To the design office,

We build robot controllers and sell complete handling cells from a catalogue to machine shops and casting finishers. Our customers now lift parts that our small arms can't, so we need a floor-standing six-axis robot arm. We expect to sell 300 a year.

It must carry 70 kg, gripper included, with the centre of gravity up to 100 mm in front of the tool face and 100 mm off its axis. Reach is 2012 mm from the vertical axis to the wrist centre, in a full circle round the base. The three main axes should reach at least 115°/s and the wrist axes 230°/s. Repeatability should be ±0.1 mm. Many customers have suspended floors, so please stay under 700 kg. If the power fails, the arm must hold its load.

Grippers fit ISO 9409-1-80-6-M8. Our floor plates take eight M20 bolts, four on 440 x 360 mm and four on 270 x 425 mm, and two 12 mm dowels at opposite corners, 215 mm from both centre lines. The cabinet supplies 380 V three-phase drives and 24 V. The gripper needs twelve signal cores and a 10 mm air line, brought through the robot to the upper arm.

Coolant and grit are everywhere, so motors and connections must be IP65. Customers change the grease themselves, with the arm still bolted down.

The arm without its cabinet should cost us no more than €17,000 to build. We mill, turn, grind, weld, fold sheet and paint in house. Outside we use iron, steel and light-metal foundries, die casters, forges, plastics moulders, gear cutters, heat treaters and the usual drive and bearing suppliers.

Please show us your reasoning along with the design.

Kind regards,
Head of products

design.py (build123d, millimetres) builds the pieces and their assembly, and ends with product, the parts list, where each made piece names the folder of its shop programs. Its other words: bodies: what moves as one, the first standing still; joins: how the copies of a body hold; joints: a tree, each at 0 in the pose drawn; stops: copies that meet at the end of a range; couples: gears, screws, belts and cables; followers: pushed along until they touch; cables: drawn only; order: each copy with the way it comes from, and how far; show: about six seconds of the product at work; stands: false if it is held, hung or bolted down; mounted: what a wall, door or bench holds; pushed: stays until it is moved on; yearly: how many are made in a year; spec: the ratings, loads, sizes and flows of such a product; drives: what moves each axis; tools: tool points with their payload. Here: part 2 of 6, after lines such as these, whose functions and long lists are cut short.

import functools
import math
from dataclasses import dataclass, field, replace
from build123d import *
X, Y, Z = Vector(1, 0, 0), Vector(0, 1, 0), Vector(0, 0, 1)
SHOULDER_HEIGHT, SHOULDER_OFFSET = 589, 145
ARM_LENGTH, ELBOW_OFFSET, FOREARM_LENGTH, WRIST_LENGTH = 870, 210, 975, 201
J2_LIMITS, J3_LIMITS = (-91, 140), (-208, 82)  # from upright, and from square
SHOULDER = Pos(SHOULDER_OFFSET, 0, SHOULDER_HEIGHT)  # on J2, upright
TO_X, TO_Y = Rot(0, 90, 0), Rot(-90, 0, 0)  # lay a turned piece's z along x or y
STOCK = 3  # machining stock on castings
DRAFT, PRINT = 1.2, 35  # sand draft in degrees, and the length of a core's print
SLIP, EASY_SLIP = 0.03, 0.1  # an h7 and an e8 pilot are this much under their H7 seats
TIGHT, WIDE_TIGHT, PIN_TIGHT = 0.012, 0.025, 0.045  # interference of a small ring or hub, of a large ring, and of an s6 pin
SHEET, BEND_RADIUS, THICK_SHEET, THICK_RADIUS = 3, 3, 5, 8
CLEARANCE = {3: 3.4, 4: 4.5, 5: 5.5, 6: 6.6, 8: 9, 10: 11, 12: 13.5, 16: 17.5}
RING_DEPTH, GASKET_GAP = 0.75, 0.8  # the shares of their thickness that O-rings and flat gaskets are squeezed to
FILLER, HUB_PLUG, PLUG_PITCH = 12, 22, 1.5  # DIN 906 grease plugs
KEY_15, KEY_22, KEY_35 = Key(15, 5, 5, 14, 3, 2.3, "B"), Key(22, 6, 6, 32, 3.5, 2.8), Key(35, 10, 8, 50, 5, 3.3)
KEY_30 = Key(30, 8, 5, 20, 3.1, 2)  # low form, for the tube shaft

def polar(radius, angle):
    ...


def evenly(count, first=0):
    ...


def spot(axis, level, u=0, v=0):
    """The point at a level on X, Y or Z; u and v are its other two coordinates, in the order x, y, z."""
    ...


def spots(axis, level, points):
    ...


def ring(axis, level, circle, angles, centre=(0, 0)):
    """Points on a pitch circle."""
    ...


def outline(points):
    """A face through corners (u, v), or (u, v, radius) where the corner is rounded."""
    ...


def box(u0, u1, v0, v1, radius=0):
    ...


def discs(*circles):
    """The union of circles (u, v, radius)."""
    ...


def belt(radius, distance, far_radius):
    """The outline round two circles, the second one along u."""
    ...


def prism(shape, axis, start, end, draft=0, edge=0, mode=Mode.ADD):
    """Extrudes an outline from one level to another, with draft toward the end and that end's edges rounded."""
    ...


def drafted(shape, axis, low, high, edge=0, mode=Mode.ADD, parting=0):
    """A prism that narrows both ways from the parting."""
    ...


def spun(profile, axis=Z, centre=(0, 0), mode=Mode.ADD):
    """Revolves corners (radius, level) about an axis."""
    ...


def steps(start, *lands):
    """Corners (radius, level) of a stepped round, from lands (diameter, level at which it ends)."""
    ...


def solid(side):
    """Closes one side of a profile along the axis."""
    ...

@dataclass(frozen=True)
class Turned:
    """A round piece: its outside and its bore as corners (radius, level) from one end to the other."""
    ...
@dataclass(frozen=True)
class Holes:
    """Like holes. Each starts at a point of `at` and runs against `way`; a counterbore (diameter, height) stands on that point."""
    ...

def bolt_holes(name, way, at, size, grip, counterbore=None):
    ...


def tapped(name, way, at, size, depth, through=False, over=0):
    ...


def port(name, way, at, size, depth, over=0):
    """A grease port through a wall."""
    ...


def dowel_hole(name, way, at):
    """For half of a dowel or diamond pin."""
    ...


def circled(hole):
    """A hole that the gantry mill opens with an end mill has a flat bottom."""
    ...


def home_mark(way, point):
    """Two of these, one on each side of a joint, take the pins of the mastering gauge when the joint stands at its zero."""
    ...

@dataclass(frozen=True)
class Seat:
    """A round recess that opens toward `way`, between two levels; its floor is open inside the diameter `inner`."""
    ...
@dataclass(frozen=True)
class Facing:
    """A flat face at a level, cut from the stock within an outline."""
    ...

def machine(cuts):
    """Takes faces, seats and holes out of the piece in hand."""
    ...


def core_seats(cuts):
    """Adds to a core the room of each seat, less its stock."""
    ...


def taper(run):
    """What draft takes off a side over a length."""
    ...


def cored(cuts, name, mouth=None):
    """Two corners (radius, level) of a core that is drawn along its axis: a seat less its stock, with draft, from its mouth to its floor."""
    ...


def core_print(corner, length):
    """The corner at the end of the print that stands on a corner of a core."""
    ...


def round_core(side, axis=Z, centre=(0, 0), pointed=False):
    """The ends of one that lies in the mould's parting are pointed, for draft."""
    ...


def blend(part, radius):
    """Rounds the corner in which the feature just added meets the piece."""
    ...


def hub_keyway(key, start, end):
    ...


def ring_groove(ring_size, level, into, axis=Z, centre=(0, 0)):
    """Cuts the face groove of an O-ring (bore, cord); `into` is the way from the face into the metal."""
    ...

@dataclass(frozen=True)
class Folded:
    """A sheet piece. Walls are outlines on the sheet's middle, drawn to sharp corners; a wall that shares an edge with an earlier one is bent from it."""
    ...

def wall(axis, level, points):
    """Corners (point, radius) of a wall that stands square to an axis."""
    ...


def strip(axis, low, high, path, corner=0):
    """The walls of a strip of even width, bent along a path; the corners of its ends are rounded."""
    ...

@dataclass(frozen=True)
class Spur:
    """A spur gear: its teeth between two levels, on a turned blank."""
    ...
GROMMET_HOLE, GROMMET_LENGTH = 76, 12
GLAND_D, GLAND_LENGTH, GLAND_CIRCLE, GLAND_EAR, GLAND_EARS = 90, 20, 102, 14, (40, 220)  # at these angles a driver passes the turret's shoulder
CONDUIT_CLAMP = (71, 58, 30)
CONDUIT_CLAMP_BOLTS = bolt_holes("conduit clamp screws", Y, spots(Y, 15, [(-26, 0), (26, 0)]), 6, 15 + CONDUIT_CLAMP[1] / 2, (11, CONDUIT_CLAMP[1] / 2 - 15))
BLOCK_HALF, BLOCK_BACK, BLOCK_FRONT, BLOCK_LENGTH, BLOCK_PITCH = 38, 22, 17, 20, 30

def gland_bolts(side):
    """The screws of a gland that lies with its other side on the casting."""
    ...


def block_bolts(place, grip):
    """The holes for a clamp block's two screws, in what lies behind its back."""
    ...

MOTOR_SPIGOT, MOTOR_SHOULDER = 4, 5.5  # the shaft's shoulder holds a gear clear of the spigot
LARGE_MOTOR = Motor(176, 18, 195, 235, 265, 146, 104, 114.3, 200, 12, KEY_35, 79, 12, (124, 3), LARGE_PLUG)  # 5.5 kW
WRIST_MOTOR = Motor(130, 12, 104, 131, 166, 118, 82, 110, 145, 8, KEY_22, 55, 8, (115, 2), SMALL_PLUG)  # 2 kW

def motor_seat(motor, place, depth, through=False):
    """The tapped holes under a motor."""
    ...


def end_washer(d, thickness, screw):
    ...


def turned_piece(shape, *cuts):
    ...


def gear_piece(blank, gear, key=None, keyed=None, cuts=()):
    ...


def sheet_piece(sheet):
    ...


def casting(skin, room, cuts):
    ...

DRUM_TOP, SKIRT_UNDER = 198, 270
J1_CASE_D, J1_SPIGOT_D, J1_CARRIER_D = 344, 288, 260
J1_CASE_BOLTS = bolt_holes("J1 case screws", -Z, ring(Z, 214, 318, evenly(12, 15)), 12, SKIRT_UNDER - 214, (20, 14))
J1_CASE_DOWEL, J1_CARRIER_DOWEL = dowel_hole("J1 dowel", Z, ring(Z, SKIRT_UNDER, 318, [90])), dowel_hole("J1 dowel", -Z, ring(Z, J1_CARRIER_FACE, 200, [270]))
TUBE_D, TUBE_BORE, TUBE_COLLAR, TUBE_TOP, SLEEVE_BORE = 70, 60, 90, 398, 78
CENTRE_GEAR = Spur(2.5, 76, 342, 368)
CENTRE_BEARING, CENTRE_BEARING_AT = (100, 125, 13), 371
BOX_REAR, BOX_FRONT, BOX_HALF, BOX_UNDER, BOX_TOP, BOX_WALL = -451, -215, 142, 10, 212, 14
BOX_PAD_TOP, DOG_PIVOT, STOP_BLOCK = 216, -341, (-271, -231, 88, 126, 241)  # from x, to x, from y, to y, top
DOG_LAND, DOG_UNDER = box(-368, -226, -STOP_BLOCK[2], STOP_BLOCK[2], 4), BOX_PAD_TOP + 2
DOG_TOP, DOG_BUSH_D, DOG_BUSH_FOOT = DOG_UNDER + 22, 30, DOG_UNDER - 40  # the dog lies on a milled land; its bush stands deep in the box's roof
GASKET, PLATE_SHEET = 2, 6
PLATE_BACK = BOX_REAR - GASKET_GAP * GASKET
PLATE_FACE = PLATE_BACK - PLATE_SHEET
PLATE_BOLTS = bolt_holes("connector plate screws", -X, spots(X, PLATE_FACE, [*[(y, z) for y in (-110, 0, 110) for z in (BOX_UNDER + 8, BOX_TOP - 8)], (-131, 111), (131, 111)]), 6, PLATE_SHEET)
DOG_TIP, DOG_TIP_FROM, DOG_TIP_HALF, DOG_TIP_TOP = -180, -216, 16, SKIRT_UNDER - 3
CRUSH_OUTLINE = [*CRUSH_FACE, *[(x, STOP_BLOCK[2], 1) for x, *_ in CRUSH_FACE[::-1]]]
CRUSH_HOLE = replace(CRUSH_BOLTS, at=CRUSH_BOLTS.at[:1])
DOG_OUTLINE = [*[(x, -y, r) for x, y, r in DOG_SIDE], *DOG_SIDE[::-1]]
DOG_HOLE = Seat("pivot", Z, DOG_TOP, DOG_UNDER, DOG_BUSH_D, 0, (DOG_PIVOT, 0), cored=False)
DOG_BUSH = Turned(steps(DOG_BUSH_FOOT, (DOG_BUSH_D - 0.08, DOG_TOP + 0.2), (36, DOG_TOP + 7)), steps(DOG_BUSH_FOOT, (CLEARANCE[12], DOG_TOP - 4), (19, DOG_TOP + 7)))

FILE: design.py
def make_stop_dog():
    with BuildPart() as dog:
        prism(DOG_OUTLINE, Z, DOG_UNDER, DOG_TIP_TOP)
        prism(box(DOG_PIVOT - 30, DOG_TIP_FROM, -60, 60), Z, DOG_TOP, DOG_TIP_TOP, mode=Mode.SUBTRACT)
        machine([DOG_HOLE])
    return dog.part


def make_crush_block():
    """The one on the near side is turned over."""
    with BuildPart() as block:
        prism(CRUSH_OUTLINE, Z, DOG_UNDER, DOG_TOP)
        machine([CRUSH_HOLE])
    return block.part


def make_dog_bush():
    return turned_piece(DOG_BUSH)


@dataclass(frozen=True)
class Connector:
    """A rectangular bulkhead housing that stands at y on the plate. Its rows of contacts are (height, count, diameter)."""
    y: float
    window: tuple
    flange: tuple
    fixing: tuple
    pins: bool  # or sockets
    rows: tuple

    def bolts(self, face, y, z):
        return bolt_holes("connector screws", -X, spots(X, face - CONNECTOR_FLANGE, [(y + i * self.fixing[0] / 2, z + j * self.fixing[1] / 2) for i in (-1, 1) for j in (-1, 1)]), 4, CONNECTOR_FLANGE)


# the connector plate, with two rectangular connectors, the user socket, the air port, an earth screw, the earth bar and the battery holder
PLATE_OUTLINE = box(4 - BOX_HALF, BOX_HALF - 4, BOX_UNDER, BOX_TOP, 6)
# size 24B with pins: earth, J1 and J2, J3, the wrist's three motors, six brakes, earth
POWER_CONNECTOR = Connector(-45, (36, 112), (45, 140), (32, 130), True, ((49, 1, 4), *[(z, 2, 6) for z in (39, 25, 11)], (-2, 3, 4), *[(z, 3, 2.5) for z in (-12, -18, -24)], *[(z, 4, 1.6) for z in (-32, -37, -42)], (-49, 1, 4)))
# size 16B with sockets, so that neither cable fits the other's place: nine poles an encoder, and the battery's leads
ENCODER_CONNECTOR = Connector(25, (36, 86), (43, 113), (32, 103), False, tuple((5.5 * (k - 5.5), 6, 1.7) for k in range(12)))
CONNECTORS, CONNECTOR_Z, CONNECTOR_FLANGE, CONNECTOR_INSERT = (POWER_CONNECTOR, ENCODER_CONNECTOR), 125, 5, 16
USER_SOCKET, AIR_PORT, BATTERY_AT = (90, 160), (90, 112), (90, 62)
EARTH_STUD = (POWER_CONNECTOR.y, CONNECTOR_Z + 63)  # the flange of the power connector covers and seals its hole
SOCKET_HOLE, AIR_HOLE, BULKHEAD_STEM = 16, 20, 18
CONNECTOR_BOLTS = [c.bolts(PLATE_FACE, c.y, CONNECTOR_Z) for c in CONNECTORS]
CELL, HOLDER_THREAD, HOLDER_DEPTH, HOLDER_COLLAR, HOLDER_CAP = (26.2, 50), 32, 40, (40, 4), 18  # the cell is changed from outside
EARTH_WASHER, TERMINAL_RING, TERMINAL_SLEEVE = (5.3, 10, 1), (5.3, 9.5, 1), (6.7, 8.3, 21.8)
BOARD_AT, BOARD_SIZE, BOARD_FIXING, BOARD_SPACER = (-10, 45), (112, 30, 1.6), 102, 8  # the board that shares the battery among the encoders
BOARD_INLET, BOARD_OUTLET = (-40, 0), (30, 8)
BOARD_THREADS = tapped("board spacers", X, spots(X, PLATE_BACK, [(BOARD_AT[0] + i * BOARD_FIXING / 2, BOARD_AT[1]) for i in (-1, 1)]), 3, PLATE_SHEET, through=True)
BOARD_HOLES = Holes("board screws", Z, spots(Z, BOARD_SIZE[2], [(i * BOARD_FIXING / 2, 0) for i in (-1, 1)]), 3.2, BOARD_SIZE[2])
EARTH_THREAD = tapped("earth screw", X, [spot(X, PLATE_BACK, *EARTH_STUD)], 5, PLATE_SHEET, through=True)
BAR_Y, BAR_Z, BAR_WIDTH, BAR_HEIGHT, BAR_PITCH = -110, 118, 8, 12, 14
BAR_WAYS = Holes("ways", Y, spots(Y, BAR_Y + BAR_WIDTH / 2, [(PLATE_BACK + 5, BAR_Z + (k - 3.5) * BAR_PITCH) for k in range(8)]), 5.5, BAR_WIDTH)  # one conductor in each
BAR_BOLTS = bolt_holes("earth bar screws", X, spots(X, PLATE_BACK + BAR_HEIGHT, [(BAR_Y, BAR_Z + side * 4.5 * BAR_PITCH) for side in (-1, 1)]), 4, BAR_HEIGHT)
PLATE_MIDDLE = PLATE_FACE + PLATE_SHEET / 2
GASKET_SPACER = end_washer(9.5, GASKET_GAP * GASKET, 6)  # the screws clamp through these, and so set the gasket's squeeze
CONNECTOR_PLATE = Folded(
    [wall(X, PLATE_MIDDLE, PLATE_OUTLINE)],
    [PLATE_BOLTS, *[bolts.mate(CONNECTOR_FLANGE, 4, PLATE_SHEET, through=True) for bolts in CONNECTOR_BOLTS], EARTH_THREAD, BOARD_THREADS, BAR_BOLTS.mate(BAR_HEIGHT, 4, PLATE_SHEET, through=True),
     *[Holes("bulkhead fitting", -X, [spot(X, PLATE_FACE, *at)], d + 0.5, PLATE_SHEET) for at, d in ((USER_SOCKET, SOCKET_HOLE), (AIR_PORT, AIR_HOLE), (BATTERY_AT, HOLDER_THREAD))]],
    [wall(X, PLATE_MIDDLE, box(c.y - c.window[0] / 2, c.y + c.window[0] / 2, CONNECTOR_Z - c.window[1] / 2, CONNECTOR_Z + c.window[1] / 2, 3)) for c in CONNECTORS], PLATE_SHEET)
PLATE_GASKET = Folded([wall(X, BOX_REAR - GASKET / 2, PLATE_OUTLINE)], [PLATE_BOLTS.mate(PLATE_SHEET, 2 * GASKET_SPACER.outside[0][0], GASKET, kind="drill")],
                      [wall(X, BOX_REAR - GASKET / 2, box(-123, 123, BOX_UNDER + 16, BOX_TOP - 16, 14))], GASKET)


def make_gasket_spacer():
    return turned_piece(GASKET_SPACER)


def make_connector_plate():
    return sheet_piece(CONNECTOR_PLATE)


def make_plate_gasket():
    return sheet_piece(PLATE_GASKET)


def make_base_connector(size):
    """Bulkhead housing with its insert and locking pegs; its flange lies on x = 0"""
    (w, h), (a, b), t = size.flange, size.window, CONNECTOR_FLANGE
    contacts = discs(*[((k - (count - 1) / 2) * (a - 10) / count, z, d / 2) for z, count, d in size.rows for k in range(count)])
    with BuildPart() as connector:
        prism(box(-w / 2, w / 2, -h / 2, h / 2, 4), X, 0, -t)
        prism(box(-w / 2 + 1, w / 2 - 1, -b / 2 - 3, b / 2 + 3, 5), X, -t, -28, edge=1.5)
        prism(box(1 - a / 2, a / 2 - 1, 2 - b / 2, b / 2 - 2, 3), X, 0, CONNECTOR_INSERT)
        prism(box(2 - a / 2, a / 2 - 2, 3 - b / 2, b / 2 - 3, 3), X, -28, -10, mode=Mode.SUBTRACT)
        if not size.pins:
            prism(box(4 - a / 2, a / 2 - 4, 7 - b / 2, b / 2 - 7, 2), X, -10, -23)
        prism(contacts, X, -10, -23, mode=Mode.ADD if size.pins else Mode.SUBTRACT)
        prism(discs(*[(-18, side * 0.3 * b, 2.5) for side in (-1, 1)]), Y, w / 2 - 2, w / 2 + 4)
        machine([size.bolts(0, 0, 0)])
    return connector.part


@functools.cache
def bulkhead(thread, bore):
    """A round socket or air union; its collar lies on z = 0 and its thread points to -z"""
    with BuildPart() as body:
        with BuildSketch():
            RegularPolygon(thread / 2 + 2, 6, major_radius=False)
        extrude(amount=4)
        spun(solid(steps(-BULKHEAD_STEM, (thread, 0), (thread - 1, 16))))
        spun(solid(steps(16, (bore, 6), (bore * (thread == AIR_HOLE) * 0.7 + 1, -BULKHEAD_STEM))), mode=Mode.SUBTRACT)
    return body.part


@functools.cache
def panel_nut(thread):
    with BuildPart() as nut:
        with BuildSketch():
            RegularPolygon(thread / 2 + 2, 6, major_radius=False)
            Circle(thread / 2, mode=Mode.SUBTRACT)
        extrude(amount=-4)
    return nut.part


def make_battery_board():
    length, width, thickness = BOARD_SIZE
    with BuildPart() as board:
        prism(box(-length / 2, length / 2, -width / 2, width / 2), Z, 0, thickness)
        machine([BOARD_HOLES])
    return board.part


def make_board_spacer():
    with BuildPart() as spacer:
        with BuildSketch():
            RegularPolygon(2.75, 6, major_radius=False)
        extrude(amount=BOARD_SPACER)
        spun(solid(steps(-6, (3, 0))))
        spun(solid(steps(BOARD_SPACER, (3, 2))), mode=Mode.SUBTRACT)
    return spacer.part


def make_battery_holder():
    """A sealed tube for one C cell; its collar lies on z = 0"""
    with BuildPart() as holder:
        spun(solid(steps(-HOLDER_DEPTH, (HOLDER_THREAD - 2, -BULKHEAD_STEM), (HOLDER_THREAD, 0), HOLDER_COLLAR, (HOLDER_THREAD, HOLDER_CAP - 5))))
        spun(solid(steps(4 - HOLDER_DEPTH, (CELL[0] + 0.4, HOLDER_CAP))), mode=Mode.SUBTRACT)
    return holder.part


def make_battery_cap():
    with BuildPart() as cap:
        prism([polar(HOLDER_COLLAR[0] / 2 - deep, a + step) for a in evenly(18) for deep, step in ((0, -5), (0, 5), (1, 10))], Z, HOLDER_COLLAR[1], HOLDER_CAP)
        spun(solid(steps(HOLDER_COLLAR[1], (HOLDER_THREAD, HOLDER_CAP - 4))), mode=Mode.SUBTRACT)
    return cap.part


def make_cell():
    with BuildPart() as cell:
        spun(Turned(steps(0, (CELL[0], CELL[1] - 1.5), (7.5, CELL[1]))).profile)
    return cell.part


def make_earth_bar():
    """A brass bar with a clamping screw over each way"""
    with BuildPart() as bar:
        prism(box(BAR_Y - BAR_WIDTH / 2, BAR_Y + BAR_WIDTH / 2, BAR_Z - 5 * BAR_PITCH, BAR_Z + 5 * BAR_PITCH), X, PLATE_BACK, PLATE_BACK + BAR_HEIGHT)
        prism(discs(*[(BAR_Y, p.Z, 3) for p in BAR_WAYS.at]), X, PLATE_BACK + BAR_HEIGHT, PLATE_BACK + BAR_HEIGHT + 3, edge=0.5)
        prism(box(BAR_Y - 0.5, BAR_Y + 0.5, BAR_Z - 4 * BAR_PITCH, BAR_Z + 4 * BAR_PITCH), X, PLATE_BACK + BAR_HEIGHT + 1.5, PLATE_BACK + BAR_HEIGHT + 3, mode=Mode.SUBTRACT)
        machine([BAR_WAYS, BAR_BOLTS])
    return bar.part


def make_ring_terminal():
    """Its wire leaves along x"""
    (bore, outer, t), (d, start, end) = TERMINAL_RING, TERMINAL_SLEEVE
    with BuildPart() as terminal:
        prism(belt(outer / 2, start + 1, 2.4), Z, 0, t)
        spun(box(d / 2 - 1.3, d / 2, start, end), X, (0, d / 2 - 0.5))
        spun(solid(steps(0, (bore, t))), mode=Mode.SUBTRACT)
    return terminal.part


# ---------------------------------------------------------------- J2 and J3 reducers: solid cycloidal units along y


@dataclass(frozen=True)
class Reducer:
    ratio: int
    face: float  # the carrier's output face
    nose: float  # the case's ends
    tail: float
    flange: tuple  # diameter, from, to
    snout: float  # the case's diameter before the flange, round the output bearing and its seal
    body: float  # and behind it, round the pin ring
    carrier: float
    bolts: Holes
    hub_bolts: Holes
    seal: tuple
    grease: tuple  # where its grease way opens in the output face
    case_dowel: Holes
    carrier_dowel: Holes


def clusters(level, first, outer, inner):
    """Three clusters of screws in two rows (circle, count, step)."""
    return [p for circle, count, step in (outer, inner) for p in ring(Y, level, circle, [a + step * (k - (count - 1) / 2) for a in evenly(3, first) for k in range(count)])]


J2_HUB_FLOOR, J3_HUB_FACE, HUB_COUNTERBORE = -172, -185, (17, 11)
J2_FACE, J3_FACE = -140, -155
J2_MOTOR_FACE, J3_MOTOR_FACE = 45, 0
J2_CASE_CIRCLE = 300
J2_REDUCER = Reducer(185, J2_FACE, -122, 2, (318, -82, -54), 263, 282, 230, bolt_holes("J2 case screws", -Y, ring(Y, -82, J2_CASE_CIRCLE, evenly(24, 7.5)), 10, 28),
                     bolt_holes("J2 hub screws", -Y, clusters(J2_HUB_FLOOR + 11, 90, (178, 7, 12.5), (142, 4, 18)), 10, J2_FACE - J2_HUB_FLOOR - 11, HUB_COUNTERBORE), (245, 3), (0, -64),
                     dowel_hole("J2 dowel", Y, ring(Y, -54, J2_CASE_CIRCLE, [0])), dowel_hole("J2 dowel", -Y, ring(Y, J2_FACE, 178, [30])))
J3_REDUCER = Reducer(112, J3_FACE, -138, -48, (238, -90, -66), 199, 200, 165, bolt_holes("J3 case screws", -Y, ring(Y, -90, 220, evenly(12, 0)), 10, 24),
                     bolt_holes("J3 hub screws", -Y, clusters(J3_HUB_FACE + 11, 30, (134, 6, 15.5), (94, 3, 27.5)), 10, J3_FACE - J3_HUB_FACE - 11, HUB_COUNTERBORE), (180, 3), (0, 53),
                     dowel_hole("J3 dowel", Y, ring(Y, -66, 220, [15])), dowel_hole("J3 dowel", -Y, ring(Y, J3_FACE, 134, [210])))
INPUT_D, INPUT_END = 52, 105  # the input gear that sits on the motor's shaft
GREASE_WAY, GREASE_RING = 18, (28, 2)
SEAL_GAP = 0.1  # between a case's end and the floor of its bore
MOTOR_LIP, MOTOR_NECK = 12, 60  # a motor's pilot is a lip this long, with a cored neck of this radius behind it, so that it is bored in line with its reducer's seat


def motor_neck(face):
    """The end of the core's profile behind a motor's face, with its print."""
    lip = (LARGE_MOTOR.spigot / 2 - STOCK, face - MOTOR_LIP)
    return [(MOTOR_NECK - 1, lip[1]), lip, core_print(lip, MOTOR_LIP + PRINT)]


def carrier_threads(unit):
    return unit.hub_bolts.mate(unit.hub_bolts.depth, 10, 23)


def make_reducer_case(unit):
    d, front, back = unit.flange
    with BuildPart() as case:
        spun(Turned(steps(unit.nose, (unit.snout, front), (d, back), (unit.body - SLIP, unit.tail)),
                    steps(unit.nose, (unit.carrier + 0.2, front), (unit.carrier - 15.8, back), (unit.carrier + 0.2, unit.tail)), 1).profile, Y)
        ring_groove(unit.seal, unit.tail, -1, Y)
        machine([unit.bolts, unit.case_dowel])
    return case.part

def make_reducer_carrier(unit):
    _, front, back = unit.flange
    with BuildPart() as carrier:
        spun(Turned(steps(unit.face, (unit.carrier - SLIP, front - 0.1), (unit.carrier - 16, back + 0.1), (unit.carrier - SLIP, unit.tail - 3)), edge=1).profile, Y)
        spun(solid(steps(unit.face + 15, (INPUT_D + 2, unit.tail))), Y, mode=Mode.SUBTRACT)
        spun(solid(steps(unit.face, (GREASE_WAY, unit.tail))), Y, unit.grease, Mode.SUBTRACT)
        ring_groove(GREASE_RING, unit.face, 1, Y, unit.grease)
        machine([carrier_threads(unit), unit.carrier_dowel])
    return carrier.part


@functools.cache
def make_reducer_input():
    shaft = LARGE_MOTOR.shaft
    with BuildPart() as gear:
        spun(Turned(steps(MOTOR_SHOULDER, (INPUT_D, shaft + 6), (40, INPUT_END)), steps(MOTOR_SHOULDER, (KEY_35.shaft, shaft + 1), (CLEARANCE[12], INPUT_END))).profile)
        hub_keyway(KEY_35, MOTOR_SHOULDER, shaft)
    return gear.part


# ---------------------------------------------------------------- turret

J1_PINION = Spur(2.5, 26, 100, 128)  # levels from the motor's flange
J1_MOTOR_ANGLE, J1_MOTOR_FACE = 118, 470
J1_MOTOR_AT = polar(CENTRE_GEAR.radius + J1_PINION.radius, J1_MOTOR_ANGLE)
J1_MOTOR = Pos(*J1_MOTOR_AT, J1_MOTOR_FACE) * Rot(0, 180, 0)
J2_MOTOR = SHOULDER * Pos(0, J2_MOTOR_FACE, 0) * Rot(90, 0, -90)
PINION_RECESS = LARGE_MOTOR.shaft + 3
J1_PINION_BLANK = Turned(steps(MOTOR_SHOULDER, (55, J1_PINION.start), (J1_PINION.tip, J1_PINION.end)), steps(MOTOR_SHOULDER, (KEY_35.shaft, PINION_RECESS), (44, J1_PINION.end)))
J1_PINION_WASHER = end_washer(42, 5, 12)

TURRET_TOP, NECK_TOP, RING_D, RING_FACE, RING_BACK = 400, 412, 332, -90, 14
SKIRT = [(0, SKIRT_UNDER - STOCK), (219.5, SKIRT_UNDER - STOCK), (220, 290, 4), (200, 293, 20), (143, 332, 8), (141, TURRET_TOP, 4), (0, TURRET_TOP)]
TURRET_NECK = [(60, TURRET_TOP - 6), (58, NECK_TOP, 3)]
REAR_SHOULDER, REAR_SHOULDER_ANGLES = [(130, 285), (191, 285), (187, 326, 10), (130, 333)], (120, 190)  # the skirt is raised behind the drum
TURRET_ROOM = [(129, SKIRT_UNDER + 15 - STOCK), (128, 318), (124, 382, 14), (84, 382, 3), (78, 374)]
TOWER_R, TOWER_TOP, WELL_R, WELL_FOOT = 64, J1_MOTOR_FACE - 20, 44, 316  # under the J1 motor
COLUMN_POCKET = box(150, 180, 352, 423, 14)  # only the column's heart is cored out: its flanks and the rib behind it carry the arm
J2_ROOM_FLOOR = J2_REDUCER.tail + 2  # of the grease room behind the carrier
COLUMN = [(55, 300, 8), (223, 300, 8), (223, 396, 20), (314, 536, 70), (306, 610), (100, 560), (55, 470)]
TOE, TOE_BACK = [(140, 286), (216, 286, 8), (258, 310, 8), (258, 328, 10), (216, 400), (140, 400)], -42  # its slope is the front stop of J2
TOE_RECESS, TOE_RECESS_FLOOR = [(100, 290), (214, 290), (163, 362, 6), (100, 362)], -76
HORN, HORN_BACK = [(-57, 484, 3), (-25, 526, 3), (20, 510), (40, 470), (-36, 468, 6)], -44
TOP_LUG, TOP_LUG_THICKNESS = box(143, 222, 715, 792, 9), 18
LUG_X, LUG_ROOT, LUG_FACE, LUG_WIDTH, LUG_Z = 102, 50, 229, 42, (275, 333)  # pads for transport brackets
REAR_LUG, REAR_LUG_FACE = box(-240, -170, 273, 308, 4), -104
BUFFER_D, BUFFER_HEIGHT, BUFFER_ANGLE = 50, 30, 143
BUFFER_WAY = Vector(polar(1, BUFFER_ANGLE)[0], 0, polar(1, BUFFER_ANGLE)[1])
BUFFER_SEAT = tapped("buffer", BUFFER_WAY, [Vector(-41, -68, 505)], 10, 30)
TUBE_SEAL, TUBE_SEAL_AT = (TUBE_D, 90, 10), 397
J2_AT = (SHOULDER_OFFSET, SHOULDER_HEIGHT)
J1_PAD, J2_PAD = (box(u - half, u + half, v - half, v + half, corner) for (u, v), half, corner in ((J1_MOTOR_AT, LARGE_MOTOR.frame / 2 + 0.5, 12), (J2_AT, LARGE_MOTOR.frame / 2 + 2, 14)))
J2_PAD_ROOT = 5

LUG_BOLTS = [bolt_holes("lug plate screws", Y * side, spots(Y, side * (LUG_FACE + SHEET), [(i * LUG_X, sum(LUG_Z) / 2 + j * 15) for i in (-1, 1) for j in (-1, 1)]), 10, SHEET) for side in (-1, 1)]
BRACKET_BOLTS = bolt_holes("bracket screws", Z, spots(Z, TURRET_TOP + THICK_SHEET + SHEET, [(-110, -62), (-93, -88), (-68, -110)]), 6, SHEET)
TAB_BOLTS = bolt_holes("tie tab screws", Y, spots(Y, SHEET, [(189, 770), (189, 784)]), 5, SHEET)
STRIKER_SEAT = Seat("J1 striker", -Z, SKIRT_UNDER, SKIRT_UNDER + 70, 32, 0, (194, 0), cored=False)  # so deep, it bears a crash with 310 N/mm2
STRIKER_BOSS = 40  # the far face of the rib round it
STRIKER_VENT = Holes("vent", Y, [Vector(STRIKER_SEAT.centre[0] - 8, STRIKER_BOSS, STRIKER_SEAT.floor - 2)], 3, STRIKER_BOSS - 10)  # for the air behind the pin
STRIKER_PIN = Turned(steps(DOG_TOP + 8, (STRIKER_SEAT.d + PIN_TIGHT, STRIKER_SEAT.floor)), edge=1)  # it meets the dog's tip
SKIRT_HOLES = Holes("sling holes", Z, ring(Z, 291, 418, (-42, 42, 138, 172)), 9, 291 - SKIRT_UNDER, over=4)
TURRET_GLAND = Pos(0, 0, NECK_TOP + GLAND_LENGTH / 2)
TURRET_GLAND_THREADS = gland_bolts(1).mate(GLAND_LENGTH, 6, 12, TURRET_GLAND)
# a plate behind the top lug carries the clamp from which the harness loops to the lower arm
CONDUIT_SHEET = 6
CONDUIT_HELD = Pos(178, RING_BACK + CONDUIT_SHEET + CONDUIT_CLAMP[1] / 2, 775) * Rot(0, 15, 0)
CONDUIT_BRACKET_BOLTS = bolt_holes("conduit bracket screws", Y, spots(Y, RING_BACK + CONDUIT_SHEET, [(152, 741), (196, 732)]), 8, CONDUIT_SHEET)
CONDUIT_BRACKET = Folded([wall(Y, RING_BACK + CONDUIT_SHEET / 2, box(140, 214, 714, 791, 6))],
                         [CONDUIT_BRACKET_BOLTS, CONDUIT_CLAMP_BOLTS.mate(CONDUIT_CLAMP_BOLTS.depth, 6, CONDUIT_SHEET, CONDUIT_HELD, through=True)], thickness=CONDUIT_SHEET)
J1_FILLER = port("J1 grease", Z, spots(Z, TURRET_TOP, [(-102, 5), (48, 90)]), FILLER, 18)
J2_FILLER = port("J2 grease", Y, ring(Y, RING_BACK, 202, (0, 90), J2_AT), FILLER, RING_BACK - J2_ROOM_FLOOR)
TURRET_CUTS = [
    Facing("skirt", -Z, SKIRT_UNDER, box(-222, 222, -222, 222)),
    Seat("J1 case", -Z, SKIRT_UNDER, SKIRT_UNDER + 15, J1_SPIGOT_D, 250),
    Seat("centre bearing", -Z, 374, CENTRE_BEARING_AT + CENTRE_BEARING[2] + 0.5, CENTRE_BEARING[1] - WIDE_TIGHT, 80),
    Seat("tube seal", -Z, CENTRE_BEARING_AT + CENTRE_BEARING[2] + 0.5, TUBE_SEAL_AT, TUBE_SEAL[1], 70),
    Facing("J1 motor", Z, J1_MOTOR_FACE, box(J1_MOTOR_AT[0] - 90, J1_MOTOR_AT[0] + 90, J1_MOTOR_AT[1] - 90, J1_MOTOR_AT[1] + 90)),
    Seat("J1 motor", Z, J1_MOTOR_FACE, J1_MOTOR_FACE - 6, LARGE_MOTOR.spigot, 80, J1_MOTOR_AT),
    Seat("J2 flange", -Y, RING_FACE - 3, J2_REDUCER.flange[2], J2_REDUCER.flange[0] + 2, J2_REDUCER.body - 10, J2_AT, fit=False),
    Seat("J2 case", -Y, J2_REDUCER.flange[2], J2_REDUCER.tail + SEAL_GAP, J2_REDUCER.body, 220, J2_AT),
    Facing("J2 motor", Y, J2_MOTOR_FACE, box(J2_AT[0] - 92, J2_AT[0] + 92, J2_AT[1] - 92, J2_AT[1] + 92)),
    Seat("J2 motor", Y, J2_MOTOR_FACE, J2_MOTOR_FACE - MOTOR_LIP, LARGE_MOTOR.spigot, 96, J2_AT),
    J1_CASE_BOLTS.mate(J1_CASE_BOLTS.depth, 12, 23), J2_REDUCER.bolts.mate(J2_REDUCER.bolts.depth, 10, 21, SHOULDER),
    motor_seat(LARGE_MOTOR, J1_MOTOR, 20, through=True), motor_seat(LARGE_MOTOR, J2_MOTOR, 21),
    *[bolts.mate(SHEET, 10, 18) for bolts in LUG_BOLTS], BRACKET_BOLTS.mate(THICK_SHEET + SHEET, 6, 11), TAB_BOLTS.mate(SHEET, 5, TOP_LUG_THICKNESS, through=True),
    Holes("lug hole", Y, [Vector(163, 0, 779)], 13, TOP_LUG_THICKNESS), BUFFER_SEAT, STRIKER_SEAT, STRIKER_VENT, SKIRT_HOLES, J1_FILLER, J2_FILLER,
    TURRET_GLAND_THREADS, CONDUIT_BRACKET_BOLTS.mate(CONDUIT_SHEET, 8, 12),
    J1_CASE_DOWEL.opposite(), J2_REDUCER.case_dowel.opposite(SHOULDER), home_mark(Y, (0, 220, 280)), home_mark(-X, (SHOULDER_OFFSET - RING_D / 2, -40, SHOULDER_HEIGHT)),
]


@functools.cache
def turret_skin():
    with BuildPart() as skin:
        with BuildSketch(mode=Mode.PRIVATE) as shoulder:
            add(outline(COLUMN))
            add(discs((*J2_AT, RING_D / 2 + 1)))
            fillet([v for v in shoulder.vertices() if abs(math.dist((v.X, v.Y), J2_AT) - RING_D / 2 - 1) < 1e-3 and v.Y < SHOULDER_HEIGHT - 50], 10)
        for end in (RING_FACE, RING_BACK):
            prism(shoulder.sketch, Y, 0, end, DRAFT, 4)
        prism(TOE, Y, TOE_BACK, RING_FACE, DRAFT, 4)
        prism(TOE_RECESS, Y, RING_FACE - 1, TOE_RECESS_FLOOR, edge=4, mode=Mode.SUBTRACT)
        x, y = J1_MOTOR_AT
        with BuildPart(mode=Mode.PRIVATE) as drum:
            spun(SKIRT)
            prism(box(x - TOWER_R - 2.5, x + TOWER_R + 2.5, 294, TURRET_TOP + 4), Y, 0, y, DRAFT)  # a web joins the motor's tower to it
            prism([(0, TURRET_TOP), (200, TURRET_TOP - taper(200)), (200, NECK_TOP), (0, NECK_TOP)], X, -200, 200, mode=Mode.SUBTRACT)  # draft on the far half of its top
        add(drum.part)
        spun(solid(TURRET_NECK))
        revolve(Rot(0, 0, REAR_SHOULDER_ANGLES[0]) * Plane.XZ.location * outline(REAR_SHOULDER), Axis.Z, REAR_SHOULDER_ANGLES[1] - REAR_SHOULDER_ANGLES[0])
        spun([(0, 332), (9, 332), (14, TURRET_TOP - 1, 2), (0, TURRET_TOP - 1)], Z, polar(133, 238))  # the boss under the bracket
        prism(box(168, 217, 284, STRIKER_SEAT.floor + 8, 8), Y, 0, STRIKER_BOSS, DRAFT, 4)  # the rib round the striker pin
        drafted(box(-LUG_X - 18, LUG_X + 18, 285, LUG_Z[1] + 2, 6), Y, -170, 170, 4)
        grow = taper(LUG_FACE - LUG_ROOT)
        for i in (-1, 1):
            for side in (-1, 1):
                prism(box(i * LUG_X - LUG_WIDTH / 2 - grow, i * LUG_X + LUG_WIDTH / 2 + grow, LUG_Z[0] - grow, LUG_Z[1] + grow, 7 + grow), Y, side * LUG_ROOT, side * LUG_FACE, DRAFT)
        prism(REAR_LUG, Y, 0, REAR_LUG_FACE, DRAFT, 1.5)
        prism(TOP_LUG, Y, 0, -TOP_LUG_THICKNESS, DRAFT, 2)
        prism(HORN, Y, HORN_BACK, RING_FACE - 3, edge=2)
        prism(J2_PAD, Y, J2_PAD_ROOT, J2_MOTOR_FACE + STOCK, DRAFT)
        prism([(100, 300), (190, 300), (190, 505), (100, 505)], Y, 5, STRIKER_BOSS, DRAFT, 6)  # the rib under the J2 motor
        spun(solid([(TOWER_R, 296), (TOWER_R, TURRET_TOP - 16), (TOWER_R - 2, TOWER_TOP, 8), (74, TOWER_TOP), (74, TOWER_TOP + 10)]), Z, J1_MOTOR_AT)
        prism(J1_PAD, Z, J1_MOTOR_FACE + STOCK, TOWER_TOP, DRAFT)
    return skin.part


@functools.cache
def turret_rooms():
    """The J2 bore, the well of the J1 motor, the room of the centre gear and a pocket in the column, each as its core leaves it, with its prints."""
    flange = cored(TURRET_CUTS, "J2 flange", RING_FACE)
    bore = round_core([core_print(flange[0], -PRINT), *flange, *cored(TURRET_CUTS, "J2 case"), (113.5, J2_REDUCER.tail + SEAL_GAP - STOCK), (113, J2_ROOM_FLOOR, 3), (MOTOR_NECK, J2_ROOM_FLOOR, 6), *motor_neck(J2_MOTOR_FACE)], Y, J2_AT)
    well = round_core([*cored(TURRET_CUTS, "J1 motor", J1_MOTOR_FACE + 2 * STOCK), (WELL_R + 1.5, J1_MOTOR_FACE - 6 + STOCK), (WELL_R - 2, WELL_FOOT, 10)], Z, J1_MOTOR_AT)
    gears = round_core([*cored(TURRET_CUTS, "J1 case", SKIRT_UNDER - 2 * STOCK), *TURRET_ROOM, *cored(TURRET_CUTS, "centre bearing", TURRET_ROOM[-1][1]), *cored(TURRET_CUTS, "tube seal"),
                        (GROMMET_HOLE / 2 + 0.5, TUBE_SEAL_AT - STOCK), (GROMMET_HOLE / 2 - 0.5, NECK_TOP + 14)])
    with BuildPart() as pocket:
        prism(COLUMN_POCKET, Y, RING_BACK, -66, DRAFT, 6)
        prism(COLUMN_POCKET, Y, RING_BACK, STRIKER_BOSS + 2 * PRINT, DRAFT)
    return [bore, well, gears, pocket.part]


def make_turret():
    return casting(turret_skin(), turret_rooms(), TURRET_CUTS)


def make_j1_pinion():
    return gear_piece(J1_PINION_BLANK, J1_PINION, KEY_35, (MOTOR_SHOULDER, PINION_RECESS))


def make_j1_pinion_washer():
    return turned_piece(J1_PINION_WASHER)


def make_striker_pin():
    return turned_piece(STRIKER_PIN)


def make_buffer():
    with BuildPart() as buffer:
        spun([(0, -28), (5, -28), (5, 0), (BUFFER_D / 2, 0), (BUFFER_D / 2, 3), (BUFFER_D / 2 - 2, 5), (BUFFER_D / 2 - 1, BUFFER_HEIGHT, 3), (0, BUFFER_HEIGHT)])
    return buffer.part


MID = SHEET / 2
LUG_PLATE = Folded([wall(Z, MID, box(-17, 17, -26, 26, 4))], [bolt_holes("screws", Z, spots(Z, SHEET, [(0, -15), (0, 15)]), 10, SHEET)])
LUG_SLEEVE = end_washer(16, 12, 10)  # under each screw while the transport brackets are off
TIE_TAB = Folded([wall(Y, MID, box(181, 197, 760, 805, 2))], [TAB_BOLTS, Holes("tie", Y, [Vector(189, SHEET, 798)], 5, SHEET)])

UPRIGHT_Y, UPRIGHT_X, UPRIGHT_TOP = -37, (-163, -56), 568
CLAMP_BOLTS = bolt_holes("clamp screws", -Y, spots(Y, UPRIGHT_Y - MID - SHEET, [(-114 - BLOCK_PITCH, 545), (-114, 545)]), 4, SHEET)
CABLE_CLAMP = Folded([wall(Y, UPRIGHT_Y - SHEET, box(-151, -107, 538, 552, 3))], [CLAMP_BOLTS])
TURRET_BLOCK = Pos(CLAMP_BOLTS.at[1].X, UPRIGHT_Y + MID + BLOCK_BACK, CLAMP_BOLTS.at[1].Z)  # the same screws hold it behind the bracket
UPRIGHT_FOOT = TURRET_TOP + THICK_SHEET + MID
UPRIGHT = Folded(
    [wall(Y, UPRIGHT_Y, [(UPRIGHT_X[0], UPRIGHT_FOOT), (UPRIGHT_X[1], UPRIGHT_FOOT), (UPRIGHT_X[1], UPRIGHT_TOP, 4), (UPRIGHT_X[0], UPRIGHT_TOP, 4),
                         (UPRIGHT_X[0], 457), (-173, 457, 2), (-173, 427, 2), (UPRIGHT_X[0], 427)]),
     wall(Z, UPRIGHT_FOOT, [(UPRIGHT_X[0], UPRIGHT_Y), (UPRIGHT_X[0], -95, 8), (-95, -160, 8), (-48, -160, 8), (-48, -70, 8), (UPRIGHT_X[1], -62), (UPRIGHT_X[1], UPRIGHT_Y)])],
    [BRACKET_BOLTS, CLAMP_BOLTS.mate(SHEET, CLEARANCE[4], SHEET, kind="drill"), Holes("tie hole", -Y, [Vector(-150, UPRIGHT_Y - MID, 495)], 5.5, SHEET)], [wall(Y, UPRIGHT_Y, box(-100, -92, 418, 465, 2))])

HOSE_ARM_Y, HOSE_ARM_X, HOSE_ARM_Z, FINGER_X = -321, (-136, -91), TURRET_TOP + THICK_SHEET / 2, -178
HOSE_ARM = Folded(
    [wall(Y, HOSE_ARM_Y, [(HOSE_ARM_X[0], HOSE_ARM_Z), (HOSE_ARM_X[1], HOSE_ARM_Z), (HOSE_ARM_X[1], 414), (-60, 441, 10), (-65, 474, 25), (-87, 494, 6), (-116, 482, 8), (-128, 446, 3),
                          (-140, 438), (FINGER_X, 438), (FINGER_X, 414), (HOSE_ARM_X[0], 414)]),
     wall(Z, HOSE_ARM_Z, [(HOSE_ARM_X[0], HOSE_ARM_Y), (HOSE_ARM_X[1], HOSE_ARM_Y), (HOSE_ARM_X[1], -150, 10), (-54, -118, 8), (-54, -96, 8), (-100, -48, 8), (HOSE_ARM_X[0], -48, 8)]),
     wall(X, FINGER_X, [(HOSE_ARM_Y, 414), (HOSE_ARM_Y, 438), (-292, 438, 2), (-292, 474, 4), (-242, 474, 4), (-242, 414, 4)])],
    [BRACKET_BOLTS.mate(SHEET, CLEARANCE[6], THICK_SHEET, kind="drill"), Holes("clamp holes", -Y, spots(Y, HOSE_ARM_Y - THICK_SHEET / 2, [(-99, 477), (-153, 426), (-130, 426)]), 5, THICK_SHEET)],
    thickness=THICK_SHEET, radius=THICK_RADIUS)


def make_lug_sleeve():
    return turned_piece(LUG_SLEEVE)


def make_cable_clamp():
    return sheet_piece(CABLE_CLAMP)


def make_lug_plate():
    return sheet_piece(LUG_PLATE)


def make_tie_tab():
    return sheet_piece(TIE_TAB)


def make_upright_bracket():
    return sheet_piece(UPRIGHT)


def make_conduit_bracket():
    return sheet_piece(CONDUIT_BRACKET)


def make_hose_arm():
    return sheet_piece(HOSE_ARM)


# ---------------------------------------------------------------- lower arm: z from J2 toward J3, parted at x = 0

J3_AT = (0, ARM_LENGTH)
LOW_HUB_R, LOW_HUB_BACK, LOW_HUB_STEP, RIM_R, RIM_FACE, RECESS_R = 155, -98, -141, 129, -212, 114
HIGH_HUB_R, HIGH_HUB_BACK, HIGH_RECESS_R, HIGH_RECESS_FOOT = 120, -106, 90, 778
LOW_FACE, HIGH_FACE, HIGH_INNER = -242, -272, -175  # the beam's outer faces, and its inner face above the crank
ARM_WALL, ARM_CORNER = 12, 24
BEAM_OUTER = [(-196, 20, 0), (LOW_FACE, 112, 90), (LOW_FACE, 340, 300), (HIGH_FACE, 460, 300), (HIGH_FACE, 766, 30), (-182, 850, 0)]  # y, z, radius
BEAM_INNER = [(-104, 20, 0), (-104, 290, 200), (HIGH_INNER, 495, 200), (HIGH_INNER, 712, 40), (-114, 775, 50), (-114, 850, 0)]
BEAM_WIDTH = [(125, 10, 0), (99, 175, 600), (99, 670, 700), (119, 860, 0)]  # half width, z, radius
BEAM_ROOM = (90, 735)
# the harness enters the beam through a grommet in the slope of its inner face, and leaves it through a window behind a clamp block
SLOPE_FOOT, SLOPE_TOP = (Vector(0, y, z) for y, z, _ in BEAM_INNER[1:3])
SLOPE, INLET_UP = (SLOPE_TOP - SLOPE_FOOT).normalized(), 80
ARM_INLET = Plane(SLOPE_FOOT + SLOPE * INLET_UP, x_dir=X, z_dir=X.cross(SLOPE)).offset(GROMMET_LENGTH / 2 - 0.5).location
WINDOW_X, WINDOW_HALF, WINDOW_Z, TRIM = 25, 41, (572, 688), (2, 6)
BLOCK_PAD, BLOCK_SEAT = HIGH_FACE - 2, HIGH_FACE + ARM_WALL + 4
ARM_BLOCK = Pos(WINDOW_X, BLOCK_SEAT + BLOCK_BACK, 604)
ARM_BLOCK_BOLTS = block_bolts(ARM_BLOCK, BLOCK_SEAT - BLOCK_PAD)
# a second block under the window, on a saddle, holds the bundle back against the beam, 9 clear of the motor plate as the elbow folds back
SADDLE_PAD, SADDLE_Z, SADDLE_HALF, SADDLE_FOOT = HIGH_INNER + 2, 550, BLOCK_HALF + 5, 24
SADDLE_BLOCK = Plane((WINDOW_X, SADDLE_PAD + BLOCK_FRONT, SADDLE_Z), x_dir=X, z_dir=-Z).location
SADDLE_BLOCK_BOLTS = block_bolts(SADDLE_BLOCK, SHEET)
SADDLE_BOLTS = bolt_holes("saddle screws", Y, spots(Y, SADDLE_PAD + SHEET, [(WINDOW_X + side * (SADDLE_HALF + 16), SADDLE_Z) for side in (-1, 1)]), 5, SHEET)
ARM_EARTH = tapped("earth screw", Y, [Vector(-34, SADDLE_PAD, 526)], 5, 8)
FLARE_TIP = (97, 300)
RIM_BOSSES, RIM_BOSS_CIRCLE, RIM_BOSS_D = (0, 180, 255, 285), 246, 22
HUB_SCALLOPS, SCALLOP_CIRCLE, SCALLOP_D, SCALLOP_FLOOR = (0, 60, 120, 180), 268, 48, -166  # in the upper hub's bevel
ARM_LUGS = [(-126, 193, 230, LOW_FACE + 2), (-120, 668, 705, HIGH_FACE + 2)]  # x, from z, to z, face
# the striker lands flat on the buffer one degree beyond the rear limit of J2
BUFFER_TOP = (SHOULDER * Rot(0, J2_LIMITS[0] - 1, 0)).inverse() * Plane(BUFFER_SEAT.at[0] + BUFFER_WAY * BUFFER_HEIGHT, x_dir=Y, z_dir=BUFFER_WAY).location
STRIKER_FACE = [(p.X, p.Z) for p in ((BUFFER_TOP * Pos(0, side * BUFFER_D / 2)).position for side in (-1, 1))]
# it carries a second buffer, which lands flat on the turret's toe one degree beyond the front limit
TOE_FOOT, TOE_TOP = (Vector(x, -70, z) for x, z, *_ in TOE[3:5])
TOE_WAY = (TOE_TOP - TOE_FOOT).normalized().cross(-Y)
FRONT_BUFFER = (SHOULDER * Rot(0, J2_LIMITS[1] + 1, 0)).inverse() * Plane(TOE_FOOT * 0.55 + TOE_TOP * 0.45 + TOE_WAY * BUFFER_HEIGHT, x_dir=Y, z_dir=-TOE_WAY).location
FRONT_BUFFER_SEAT = tapped("buffer", Plane(FRONT_BUFFER).z_dir, [FRONT_BUFFER.position], 10, 30)
STRIKER_FRONT = sorted(((p.X, p.Z) for p in ((FRONT_BUFFER * Pos(0, side * (BUFFER_D / 2 + 3))).position for side in (-1, 1))), key=lambda p: p[1])
STRIKER_END, STRIKER_TOP = 238, -46
STRIKER = [*[(x, z, 3) for x, z in STRIKER_FACE], (STRIKER_FACE[1][0], STRIKER_END, 4), (8, STRIKER_FRONT[1][1], 8), *[(x, z, 3) for x, z in STRIKER_FRONT[::-1]], (14, STRIKER_FACE[0][1], 8)]

GUARD_HALF, GUARD_BOLT_X = 85, 64
LOW_GUARD_Y, HIGH_GUARD_Y = -267, -295
GUARD_PADS = [(LOW_GUARD_Y + MID, 135), (LOW_FACE - 2, 280), (HIGH_FACE - 2, 546)]  # the face and the height of each pair of screw pads
GUARD_HOLE = 5.8  # ISO 273 coarse for M5, as bends lie between the holes
GUARD_BOLTS = [Holes("guard screws", -Y, spots(Y, y - SHEET, [(-GUARD_BOLT_X, z), (GUARD_BOLT_X, z)]), GUARD_HOLE, SHEET) for y, z in GUARD_PADS]
J2_HUB_PLUG = port("J2 hub grease", -Y, spots(Y, J2_HUB_FLOOR, [J2_REDUCER.grease]), HUB_PLUG, J2_FACE - J2_HUB_FLOOR)
J3_HUB_PLUG = port("J3 hub grease", -Y, [spot(Y, J3_HUB_FACE, *J3_REDUCER.grease) + Z * ARM_LENGTH], HUB_PLUG, J3_FACE - J3_HUB_FACE)
J3_HUB_BOLTS = replace(J3_REDUCER.hub_bolts, at=[p + Z * ARM_LENGTH for p in J3_REDUCER.hub_bolts.at])
ARM_CUTS = [
    Facing("striker", Y, STRIKER_TOP, box(STRIKER[1][0] - 2, max(STRIKER_FRONT)[0] + 2, STRIKER[0][1] - 2, STRIKER_FRONT[1][1] + 2)),
    Seat("J2 case room", Y, LOW_HUB_BACK, J2_REDUCER.nose - 3, J2_REDUCER.snout + 7, 218, fit=False),
    Seat("J2 carrier", Y, J2_REDUCER.nose - 3, J2_FACE, J2_REDUCER.carrier),
    Seat("J3 case room", Y, HIGH_HUB_BACK, J3_REDUCER.nose - 3, J3_REDUCER.body + 4, 154, J3_AT, fit=False),
    Seat("J3 carrier", Y, J3_REDUCER.nose - 3, J3_FACE, J3_REDUCER.carrier, 0, J3_AT),
    J2_REDUCER.hub_bolts, J3_HUB_BOLTS, J2_HUB_PLUG, J3_HUB_PLUG, ARM_BLOCK_BOLTS, SADDLE_BOLTS.mate(SHEET, 5, 8), ARM_EARTH,
    *[bolts.mate(SHEET, 5, 9) for bolts in GUARD_BOLTS], tapped("rim bosses", -Y, ring(Y, RIM_FACE - 2, RIM_BOSS_CIRCLE, RIM_BOSSES), 8, 12),
    FRONT_BUFFER_SEAT, circled(J2_REDUCER.carrier_dowel.opposite()), circled(J3_REDUCER.carrier_dowel.opposite(Pos(0, 0, ARM_LENGTH))),
    home_mark(-X, (-LOW_HUB_R, -112, 0)), home_mark(-X, (-HIGH_HUB_R, -120, ARM_LENGTH)),
]


def beam(wall=0):
    """The side view, drawn with draft from the parting, cut to the front view, and its four long edges rounded."""
    side = [*[(y + wall, z, r) for y, z, r in BEAM_OUTER], *[(y - wall, z, r) for y, z, r in BEAM_INNER[::-1]]]
    with BuildPart() as part:
        drafted(side, X, -130, 130)
        prism([(i * (x - wall), z, r) for i in (-1, 1) for x, z, r in BEAM_WIDTH[::i]], Y, 0, -300, mode=Mode.INTERSECT)
        flanks = [f for f in part.faces() if abs(f.normal_at().X) > 0.8]
        edges = [e for f in flanks for e in f.edges()]
        fillet([e for e in edges if edges.count(e) == 1 and abs((e % 0.5).Z) > 0.3], ARM_CORNER - wall)
    return part.part

@functools.cache
def arm_skin():
    with BuildPart() as skin:
        add(beam())
        spun([(0, LOW_HUB_BACK), (LOW_HUB_R, LOW_HUB_BACK, 3), (LOW_HUB_R, LOW_HUB_STEP, 8), (RIM_R + 5, LOW_HUB_STEP - 14, 14), (RIM_R, RIM_FACE, 4), (0, RIM_FACE)], Y)
        tangent = polar(LOW_HUB_R - 1, 17)
        with BuildPart(mode=Mode.PRIVATE) as flare:  # from the hub's flange into the beam's inner edge
            prism([(-tangent[0], tangent[1]), (0, 0), tangent, (106, 205, 250), (FLARE_TIP[0] - 6, FLARE_TIP[1]), (6 - FLARE_TIP[0], FLARE_TIP[1]), (-106, 205, 250)], Y, LOW_HUB_BACK - 2, LOW_HUB_STEP, edge=9)
        add(flare.part)
        prism([(-127, 30), (127, 30), (112, 130, 200), (96, 235), (-96, 235), (-112, 130, 200)], Y, LOW_HUB_STEP + 8, -176, edge=10)  # the rib over the flare
        spun([(0, HIGH_HUB_BACK), (HIGH_HUB_R, HIGH_HUB_BACK, 3), (HIGH_HUB_R, -168, 10), (98, J3_HUB_FACE, 6), (0, J3_HUB_FACE)], Y, J3_AT)
        spun([(0, J2_HUB_FLOOR), (RECESS_R - 1, J2_HUB_FLOOR, 9), (RECESS_R + 2, HIGH_FACE), (0, HIGH_FACE)], Y, mode=Mode.SUBTRACT)
        prism([(-HIGH_RECESS_R, 1000), (-HIGH_RECESS_R, HIGH_RECESS_FOOT, 48), (HIGH_RECESS_R, HIGH_RECESS_FOOT, 48), (HIGH_RECESS_R, 1000)], Y, HIGH_FACE - 1, J3_HUB_FACE, edge=8, mode=Mode.SUBTRACT)
        prism(discs(*[(p.X, p.Z, SCALLOP_D / 2) for p in ring(Y, 0, SCALLOP_CIRCLE, HUB_SCALLOPS, J3_AT)]), Y, J3_HUB_FACE - 1, SCALLOP_FLOOR, mode=Mode.SUBTRACT)
        prism(discs(*[(*polar(RIM_BOSS_CIRCLE / 2, a), RIM_BOSS_D / 2) for a in RIM_BOSSES]), Y, J2_HUB_FLOOR + 12, RIM_FACE - 2, edge=2)
        for x, z0, z1, face in ARM_LUGS:
            prism(box(face, face + 40, z0, z1, 6), X, -70, x, DRAFT, 3)
            blend(skin, 4)
        prism(box(HIGH_INNER - 26, HIGH_INNER - 2, 660, 702, 6), X, 60, 98, DRAFT, 3)
        prism(STRIKER, Y, LOW_HUB_BACK - 12, STRIKER_TOP + STOCK)
        prism(discs(*[(p.X, p.Z, 7) for p in ARM_BLOCK_BOLTS.at]), Y, HIGH_FACE + 4, BLOCK_PAD)
        prism(discs(*[(p.X, p.Z, 8) for p in (*SADDLE_BOLTS.at, *ARM_EARTH.at)]), Y, HIGH_INNER - ARM_WALL + 2, SADDLE_PAD)
        for y, z in GUARD_PADS:
            prism(discs((-GUARD_BOLT_X, z, 10), (GUARD_BOLT_X, z, 10)), Y, LOW_FACE + 4, y)
    return skin.part


def window(grow):
    return box(WINDOW_X - WINDOW_HALF - grow, WINDOW_X + WINDOW_HALF + grow, WINDOW_Z[0] - grow, WINDOW_Z[1] + grow, 18 + grow)


@functools.cache
def arm_room():
    with BuildPart() as room:
        add(beam(ARM_WALL))
        prism(box(-130, 130, -300, 0), Z, *BEAM_ROOM, mode=Mode.INTERSECT)
        spun([(0, -90), (143, -90), (143, -142, 8), (129, -160, 8), (129, -280), (0, -280)], Y, mode=Mode.SUBTRACT)
        z = ARM_BLOCK.position.Z
        prism(box(WINDOW_X - BLOCK_HALF - 2, WINDOW_X + BLOCK_HALF + 2, z - BLOCK_LENGTH / 2 - 2, z + BLOCK_LENGTH / 2 + 2, 4), Y, HIGH_FACE, BLOCK_SEAT, mode=Mode.SUBTRACT)
        prism(window(0), Y, -205, -90)
        with Locations(ARM_INLET):
            Cylinder(GROMMET_HOLE / 2, 4 * ARM_WALL)
        core_seats(ARM_CUTS)
    return room.part


def make_lower_arm():
    return casting(arm_skin(), arm_room(), ARM_CUTS)


def make_window_trim():
    """A rubber channel round the window's edge"""
    thickness, lip = TRIM
    flank = lambda outer, inner: box(outer, inner, WINDOW_Z[0] - 2 * lip, WINDOW_Z[1] + 2 * lip)
    with BuildPart() as trim:
        prism(window(lip), Y, HIGH_INNER - ARM_WALL - 2 * thickness, HIGH_INNER + thickness)
        prism(window(-thickness), Y, HIGH_INNER - 2 * ARM_WALL, HIGH_INNER + thickness, mode=Mode.SUBTRACT)
        with BuildPart(mode=Mode.PRIVATE) as metal:  # the wall, which leans with its draft
            drafted(flank(-230, HIGH_INNER), X, -130, 130)
            drafted(flank(-230, HIGH_INNER - ARM_WALL), X, -130, 130, mode=Mode.SUBTRACT)
            prism(window(0), Y, HIGH_INNER - 2 * ARM_WALL, HIGH_INNER + thickness, mode=Mode.SUBTRACT)
        add(metal.part, mode=Mode.SUBTRACT)
    return trim.part


BRIDGE_HEIGHT, BRIDGE_SHEET = 11, 1.5
BRIDGES = [(LOW_GUARD_Y - MID, 197), (HIGH_GUARD_Y - MID, 470)]
BRIDGE_BOLTS = [bolt_holes("bridge screws", -Y, spots(Y, y - BRIDGE_SHEET, [(-23, z), (23, z)]), 3, BRIDGE_SHEET) for y, z in BRIDGES]
LOW_FOOT_Y, HIGH_FOOT_Y = GUARD_PADS[1][0] - MID, GUARD_PADS[2][0] - MID
LOW_GUARD = Folded(strip(X, -GUARD_HALF, GUARD_HALF, [(LOW_FOOT_Y, 297), (LOW_FOOT_Y, 263), (LOW_GUARD_Y, 247), (LOW_GUARD_Y, 113), (LOW_GUARD_Y + 17, 101)], 4),
                   [*GUARD_BOLTS[:2], BRIDGE_BOLTS[0].mate(BRIDGE_SHEET, 3, SHEET, through=True)])
HIGH_GUARD = Folded(strip(X, -GUARD_HALF, GUARD_HALF, [(HIGH_FACE - 4, 644), (HIGH_GUARD_Y, 628), (HIGH_GUARD_Y, 576), (HIGH_FOOT_Y, 560), (HIGH_FOOT_Y, 532), (HIGH_GUARD_Y, 517), (HIGH_GUARD_Y, 452), (HIGH_FACE - 4, 440)], 4),
                    [GUARD_BOLTS[2], BRIDGE_BOLTS[1].mate(BRIDGE_SHEET, 3, SHEET, through=True)])
BRIDGE_FOOT = BRIDGE_SHEET / 2
TIE_BRIDGE = Folded(strip(Y, -11, 11, [(-30, BRIDGE_FOOT), (-14, BRIDGE_FOOT), (-7, BRIDGE_HEIGHT), (7, BRIDGE_HEIGHT), (14, BRIDGE_FOOT), (30, BRIDGE_FOOT)], 2),
                    [bolt_holes("screws", Z, spots(Z, BRIDGE_SHEET, [(-23, 0), (23, 0)]), 3, BRIDGE_SHEET)], thickness=BRIDGE_SHEET, radius=BRIDGE_SHEET)


SADDLE_TOP = SADDLE_PAD + BLOCK_FRONT + BLOCK_BACK + MID
SADDLE_SIDE = [(SADDLE_HALF, SADDLE_TOP), (SADDLE_HALF, SADDLE_PAD + MID), (SADDLE_HALF + SADDLE_FOOT, SADDLE_PAD + MID)]
HARNESS_SADDLE = Folded(strip(Z, SADDLE_Z - BLOCK_LENGTH / 2, SADDLE_Z + BLOCK_LENGTH / 2, [(WINDOW_X + side * x, y) for side in (-1, 1) for x, y in SADDLE_SIDE[::side]], 3), [SADDLE_BOLTS, SADDLE_BLOCK_BOLTS])


def make_harness_saddle():
    return sheet_piece(HARNESS_SADDLE)


def make_lower_guard():
    return sheet_piece(LOW_GUARD)


def make_upper_guard():
    return sheet_piece(HIGH_GUARD)


def make_tie_bridge():
    return sheet_piece(TIE_BRIDGE)


# ---------------------------------------------------------------- wrist gearbox in the elbow: levels along J4

PLATE_REAR, GEARBOX_REAR, GEARBOX_FRONT, BARREL_END = 82, 104, 234, 314
J4_GEAR, J5_GEAR, J6_GEAR = Spur(2, 83, 158, 176), Spur(2, 48, 126, 142), Spur(2, 37, 105, 119)
J4_PINION, J5_PINION, J6_PINION = (Spur(2, teeth, gear.start - PLATE_REAR - grow, gear.end - PLATE_REAR + 1) for teeth, gear, grow in ((45, J4_GEAR, 0), (39, J5_GEAR, 1), (31, J6_GEAR, 0)))
WRIST_MOTOR_ANGLES = 39.5, -36.5, 180  # J4, J5, J6: round the forearm's axis, from y toward z
WRIST_STAGES = [(J4_GEAR, J4_PINION), (J5_GEAR, J5_PINION), (J6_GEAR, J6_PINION)]
WRIST_MOTORS_AT = [polar(gear.radius + pinion.radius, angle) for (gear, pinion), angle in zip(WRIST_STAGES, WRIST_MOTOR_ANGLES)]
ON_J4 = TO_X * Rot(0, 0, 90)  # a turned piece's z along J4 and its x along y
WRIST_MOTOR_TURNS = 0, 0, 90
WRIST_MOTORS = [Pos(PLATE_REAR, *at) * ON_J4 * Rot(0, 0, turn) for at, turn in zip(WRIST_MOTORS_AT, WRIST_MOTOR_TURNS)]
PINION_HUB, PINION_SHORT = 33, WRIST_MOTOR.shaft + 2
PINION_WASHER = end_washer(31, 4, 8)


def pinion_blank(pinion):
    lands = [(PINION_HUB, pinion.start), (pinion.tip, pinion.end), *[(PINION_HUB, PINION_SHORT)] * (pinion.end < PINION_SHORT)]
    return Turned(steps(MOTOR_SHOULDER, *lands), steps(MOTOR_SHOULDER, (KEY_22.shaft, lands[-1][1])))


J4_PINION_BLANK, J5_PINION_BLANK, J6_PINION_BLANK = (pinion_blank(pinion) for _, pinion in WRIST_STAGES)

J4_RATIO, J4_CASE_D, J4_BODY_D, J4_CARRIER_D = 34, 160, 126, 111  # hollow cycloidal unit
J4_TAIL, J4_FLANGE, J4_NOSE, J4_FACE = 262, 300, 326, 332
J4_RING, COLLAR_RING = (116, 2), (102, 2)
COLLAR_END, FOREARM_PILOT = 360, 64
J4_CASE_BOLTS = bolt_holes("J4 case screws", X, ring(X, J4_NOSE - 9, 143, evenly(12, 15)), 8, J4_NOSE - 9 - J4_FLANGE, (14, 9))
FOREARM_BOLTS = bolt_holes("forearm screws", -X, ring(X, J4_TAIL - 2, 88, evenly(8, 22.5)), 10, J4_FACE - J4_TAIL + 2)
LONG_DOWEL = 50  # it passes from the carrier through the collar into the forearm
J4_CASE_DOWEL = dowel_hole("J4 dowel", -X, ring(X, J4_FLANGE, 143, [0]))
J4_CARRIER_DOWEL = replace(dowel_hole("J4 dowel", X, ring(X, J4_FACE, 88, [0])), depth=(LONG_DOWEL - COLLAR_END + J4_FACE) / 2)
TUBE_SHAFT_D, TUBE_SHAFT_END, TUBE_SHAFT_BORE, INNER_SHAFT_D = 32, KEY_30.shaft, 20, 17
TUBE_REAR_BEARING, TUBE_FRONT_BEARING, INNER_BEARING = (30, 42, 7), (30, 47, 9), (15, 24, 5)
COLLAR_SEAL, NECK_SEAL = (TUBE_SHAFT_D, 47, 7), (TUBE_SHAFT_D, 42, 7)  # they keep the grease of the gearbox and of the head out of the hollow forearm
J4_GEAR_PILOT = 44
# the hub of the J4 gear runs in the elbow housing, and carries the rear ends of both long shafts
J4_BEARING, J4_BEARING_AT = (85, 110, 13), J4_GEAR.end + 7
J4_HUB_END = J4_BEARING_AT + J4_BEARING[2]
